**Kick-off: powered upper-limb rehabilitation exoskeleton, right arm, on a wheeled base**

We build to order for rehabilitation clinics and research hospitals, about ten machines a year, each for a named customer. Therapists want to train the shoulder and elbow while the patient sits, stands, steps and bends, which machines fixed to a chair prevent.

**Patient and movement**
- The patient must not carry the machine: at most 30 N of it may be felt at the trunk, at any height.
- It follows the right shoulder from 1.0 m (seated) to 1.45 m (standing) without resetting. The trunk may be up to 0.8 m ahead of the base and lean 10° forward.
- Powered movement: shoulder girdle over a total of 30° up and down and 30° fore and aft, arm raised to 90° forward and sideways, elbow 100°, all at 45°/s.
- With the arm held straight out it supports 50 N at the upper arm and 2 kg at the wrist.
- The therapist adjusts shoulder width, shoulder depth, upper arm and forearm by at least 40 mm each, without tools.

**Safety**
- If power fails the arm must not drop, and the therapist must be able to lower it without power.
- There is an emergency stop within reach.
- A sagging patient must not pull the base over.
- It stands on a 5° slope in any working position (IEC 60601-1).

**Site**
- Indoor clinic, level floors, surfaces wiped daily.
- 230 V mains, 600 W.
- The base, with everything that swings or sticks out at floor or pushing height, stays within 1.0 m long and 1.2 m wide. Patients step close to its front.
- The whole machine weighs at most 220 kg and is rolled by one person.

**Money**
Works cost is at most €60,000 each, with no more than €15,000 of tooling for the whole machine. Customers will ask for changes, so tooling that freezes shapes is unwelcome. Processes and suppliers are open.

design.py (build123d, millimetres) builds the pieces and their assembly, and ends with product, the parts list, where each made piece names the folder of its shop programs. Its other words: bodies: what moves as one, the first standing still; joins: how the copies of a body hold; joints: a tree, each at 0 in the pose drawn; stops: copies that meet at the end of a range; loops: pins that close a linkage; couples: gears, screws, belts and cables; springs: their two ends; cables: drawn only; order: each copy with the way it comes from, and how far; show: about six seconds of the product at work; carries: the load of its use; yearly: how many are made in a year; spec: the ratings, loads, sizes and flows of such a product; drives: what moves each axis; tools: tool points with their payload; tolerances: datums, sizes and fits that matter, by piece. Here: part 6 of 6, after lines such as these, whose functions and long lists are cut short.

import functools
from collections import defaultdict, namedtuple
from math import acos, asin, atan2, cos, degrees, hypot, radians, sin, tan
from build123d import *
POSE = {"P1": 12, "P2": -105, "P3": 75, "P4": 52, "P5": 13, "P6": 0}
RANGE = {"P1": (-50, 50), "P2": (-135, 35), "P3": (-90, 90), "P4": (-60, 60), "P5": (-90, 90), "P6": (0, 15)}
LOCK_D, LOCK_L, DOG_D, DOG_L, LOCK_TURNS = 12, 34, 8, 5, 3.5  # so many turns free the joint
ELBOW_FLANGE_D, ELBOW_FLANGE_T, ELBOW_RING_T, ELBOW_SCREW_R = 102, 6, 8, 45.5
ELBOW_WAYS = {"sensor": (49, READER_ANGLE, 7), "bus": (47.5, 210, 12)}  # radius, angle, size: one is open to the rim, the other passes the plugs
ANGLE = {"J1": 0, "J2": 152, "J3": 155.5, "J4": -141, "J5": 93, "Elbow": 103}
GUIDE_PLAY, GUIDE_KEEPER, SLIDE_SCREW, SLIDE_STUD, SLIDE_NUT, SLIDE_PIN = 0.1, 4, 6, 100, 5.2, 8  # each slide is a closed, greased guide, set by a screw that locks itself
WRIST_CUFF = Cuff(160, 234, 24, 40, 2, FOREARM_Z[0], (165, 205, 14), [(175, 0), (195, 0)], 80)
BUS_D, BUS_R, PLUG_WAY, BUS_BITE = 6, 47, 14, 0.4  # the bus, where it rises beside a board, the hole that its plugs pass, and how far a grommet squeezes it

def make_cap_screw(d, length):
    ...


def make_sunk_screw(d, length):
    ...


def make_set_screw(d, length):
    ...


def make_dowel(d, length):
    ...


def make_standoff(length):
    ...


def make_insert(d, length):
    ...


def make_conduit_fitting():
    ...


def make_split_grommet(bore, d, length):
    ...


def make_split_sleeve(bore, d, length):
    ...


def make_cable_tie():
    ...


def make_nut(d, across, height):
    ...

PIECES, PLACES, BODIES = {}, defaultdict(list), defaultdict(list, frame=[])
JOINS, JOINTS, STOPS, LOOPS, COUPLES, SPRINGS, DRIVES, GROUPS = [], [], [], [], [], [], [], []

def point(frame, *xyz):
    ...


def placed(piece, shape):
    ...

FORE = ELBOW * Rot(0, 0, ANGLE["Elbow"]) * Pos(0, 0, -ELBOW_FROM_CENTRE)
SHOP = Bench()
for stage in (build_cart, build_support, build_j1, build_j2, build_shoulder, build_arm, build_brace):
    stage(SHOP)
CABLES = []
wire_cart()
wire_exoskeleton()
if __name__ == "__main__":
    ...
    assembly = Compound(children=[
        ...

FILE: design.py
        *placed("Cap screw M8x20", make_cap_screw(8, 20)),  # Cap screw M8x20
        *placed("Cap screw M8x70", make_cap_screw(8, 70)),  # Cap screw M8x70
        *placed("Cap screw M8x80", make_cap_screw(8, 80)),  # Cap screw M8x80
        *placed("Cap screw M10x30", make_cap_screw(10, 30)),  # Cap screw M10x30
        *placed("Cap screw M10x40", make_cap_screw(10, 40)),  # Cap screw M10x40
        *placed("Cap screw M10x120", make_cap_screw(10, 120)),  # Cap screw M10x120
        *placed("Dowel 4x12", make_dowel(4, 12)),  # Dowel 4x12
        *placed("Dowel 4x16", make_dowel(4, 16)),  # Dowel 4x16
        *placed("Dowel 5x16", make_dowel(5, 16)),  # Dowel 5x16
        *placed("Dowel 6x16", make_dowel(6, 16)),  # Dowel 6x16
        *placed("Dowel 8x16", make_dowel(8, 16)),  # Dowel 8x16
        *placed("Dowel 8x20", make_dowel(8, 20)),  # Dowel 8x20
        *placed("Dowel 8x40", make_dowel(8, 40)),  # Dowel 8x40
        *placed("Dowel 10x70", make_dowel(10, 70)),  # Dowel 10x70
        *placed("Dowel 10x90", make_dowel(10, 90)),  # Dowel 10x90
        *placed("Dowel 12x20", make_dowel(12, 20)),  # Dowel 12x20
        *placed("Dowel 12x40", make_dowel(12, 40)),  # Dowel 12x40
        *placed("Grommet 6x14x3", make_split_grommet(BUS_D, PLUG_WAY, 3)),  # Grommet 6x14x3
        *placed("Elbow grommet", make_split_sleeve(BUS_D, ELBOW_WAYS["bus"][2], ELBOW_RING_T)),  # Elbow grommet
        *placed("Conduit fitting", make_conduit_fitting()),  # Conduit fitting
        *placed("Cable tie", make_cable_tie()),  # Cable tie
        *placed("Insert M3x5", make_insert(3, 5)),  # Insert M3x5
        *placed("Insert M4x8", make_insert(4, 8)),  # Insert M4x8
        *placed("Insert M6x12", make_insert(6, 12)),  # Insert M6x12
        *placed("Nut M6", make_nut(SLIDE_SCREW, 10, SLIDE_NUT)),  # Nut M6
        *placed("Set screw M3x5", make_set_screw(3, 5)),  # Set screw M3x5
        *placed("Set screw M5x5", make_set_screw(5, 5)),  # Set screw M5x5
        *placed("Standoff M3x12", make_standoff(12)),  # Standoff M3x12
        *placed("Standoff M3x30", make_standoff(30)),  # Standoff M3x30
        *placed("Sunk screw M3x10", make_sunk_screw(3, 10)),  # Sunk screw M3x10
        *placed("Sunk screw M3x12", make_sunk_screw(3, 12)),  # Sunk screw M3x12
        *placed("Sunk screw M4x10", make_sunk_screw(4, 10)),  # Sunk screw M4x10
        *placed("Sunk screw M4x14", make_sunk_screw(4, 14)),  # Sunk screw M4x14
        *placed("Sunk screw M4x16", make_sunk_screw(4, 16)),  # Sunk screw M4x16
        *placed("Sunk screw M5x12", make_sunk_screw(5, 12)),  # Sunk screw M5x12
        *placed("Sunk screw M5x16", make_sunk_screw(5, 16)),  # Sunk screw M5x16
        *placed("Sunk screw M5x20", make_sunk_screw(5, 20)),  # Sunk screw M5x20
        *placed("Sunk screw M6x16", make_sunk_screw(6, 16)),  # Sunk screw M6x16
        *placed("Sunk screw M6x20", make_sunk_screw(6, 20)),  # Sunk screw M6x20
        *placed("Sunk screw M8x25", make_sunk_screw(8, 25)),  # Sunk screw M8x25
    ])

FREED = ["P1 lock", "P2 lock", "P3 lock", "P3 brake", "P4 lock", "P5 lock", "P6 lock"]

product = {
    "name": "Upper-limb rehabilitation exoskeleton",
    "yearly": 10,
    "pieces": PIECES, "bodies": BODIES, "joins": JOINS, "joints": JOINTS, "stops": STOPS, "loops": LOOPS, "couples": COUPLES, "springs": SPRINGS, "drives": DRIVES,
    "cables": CABLES,
    "tolerances": {"together": [["Width bar", "Depth rail"]]},
    "order": [*GROUPS, *SHOP.steps],
    "tools": [{"on": "Wrist cuff shell-1", "at": point(FORE, (WRIST_CUFF.start + WRIST_CUFF.end) / 2, 0, WRIST_CUFF.centre), "payload_kg": 2}],
    "carries": [{"on": ["Arm cuff shell-1"], "newtons": 50}],
    "spec": {"grams": 200000, "volts": 230, "watts": 600},
    "show": [
        {"move": dict.fromkeys(FREED, 360 * LOCK_TURNS), "seconds": 0.4},
        *({"move": {**dict.fromkeys([*POSE, *ANGLE], 0), **pose}, "seconds": 1.5} for pose in (
            {"J1": 3, "J2": 8, "J4": -8, "J5": 55, "Elbow": -75},
            {"J1": 14, "J2": 14, "J3": 40, "J4": 15, "J5": 35, "Elbow": -20},
            {"P2": 25, "P3": -25, "P4": -25, "P6": RANGE["P6"][1], "J2": 7, "J3": 15, "J4": -8, "J5": 70, "Elbow": -85},
            {})),
        {"move": dict.fromkeys(FREED, 0), "seconds": 0.4}],
}
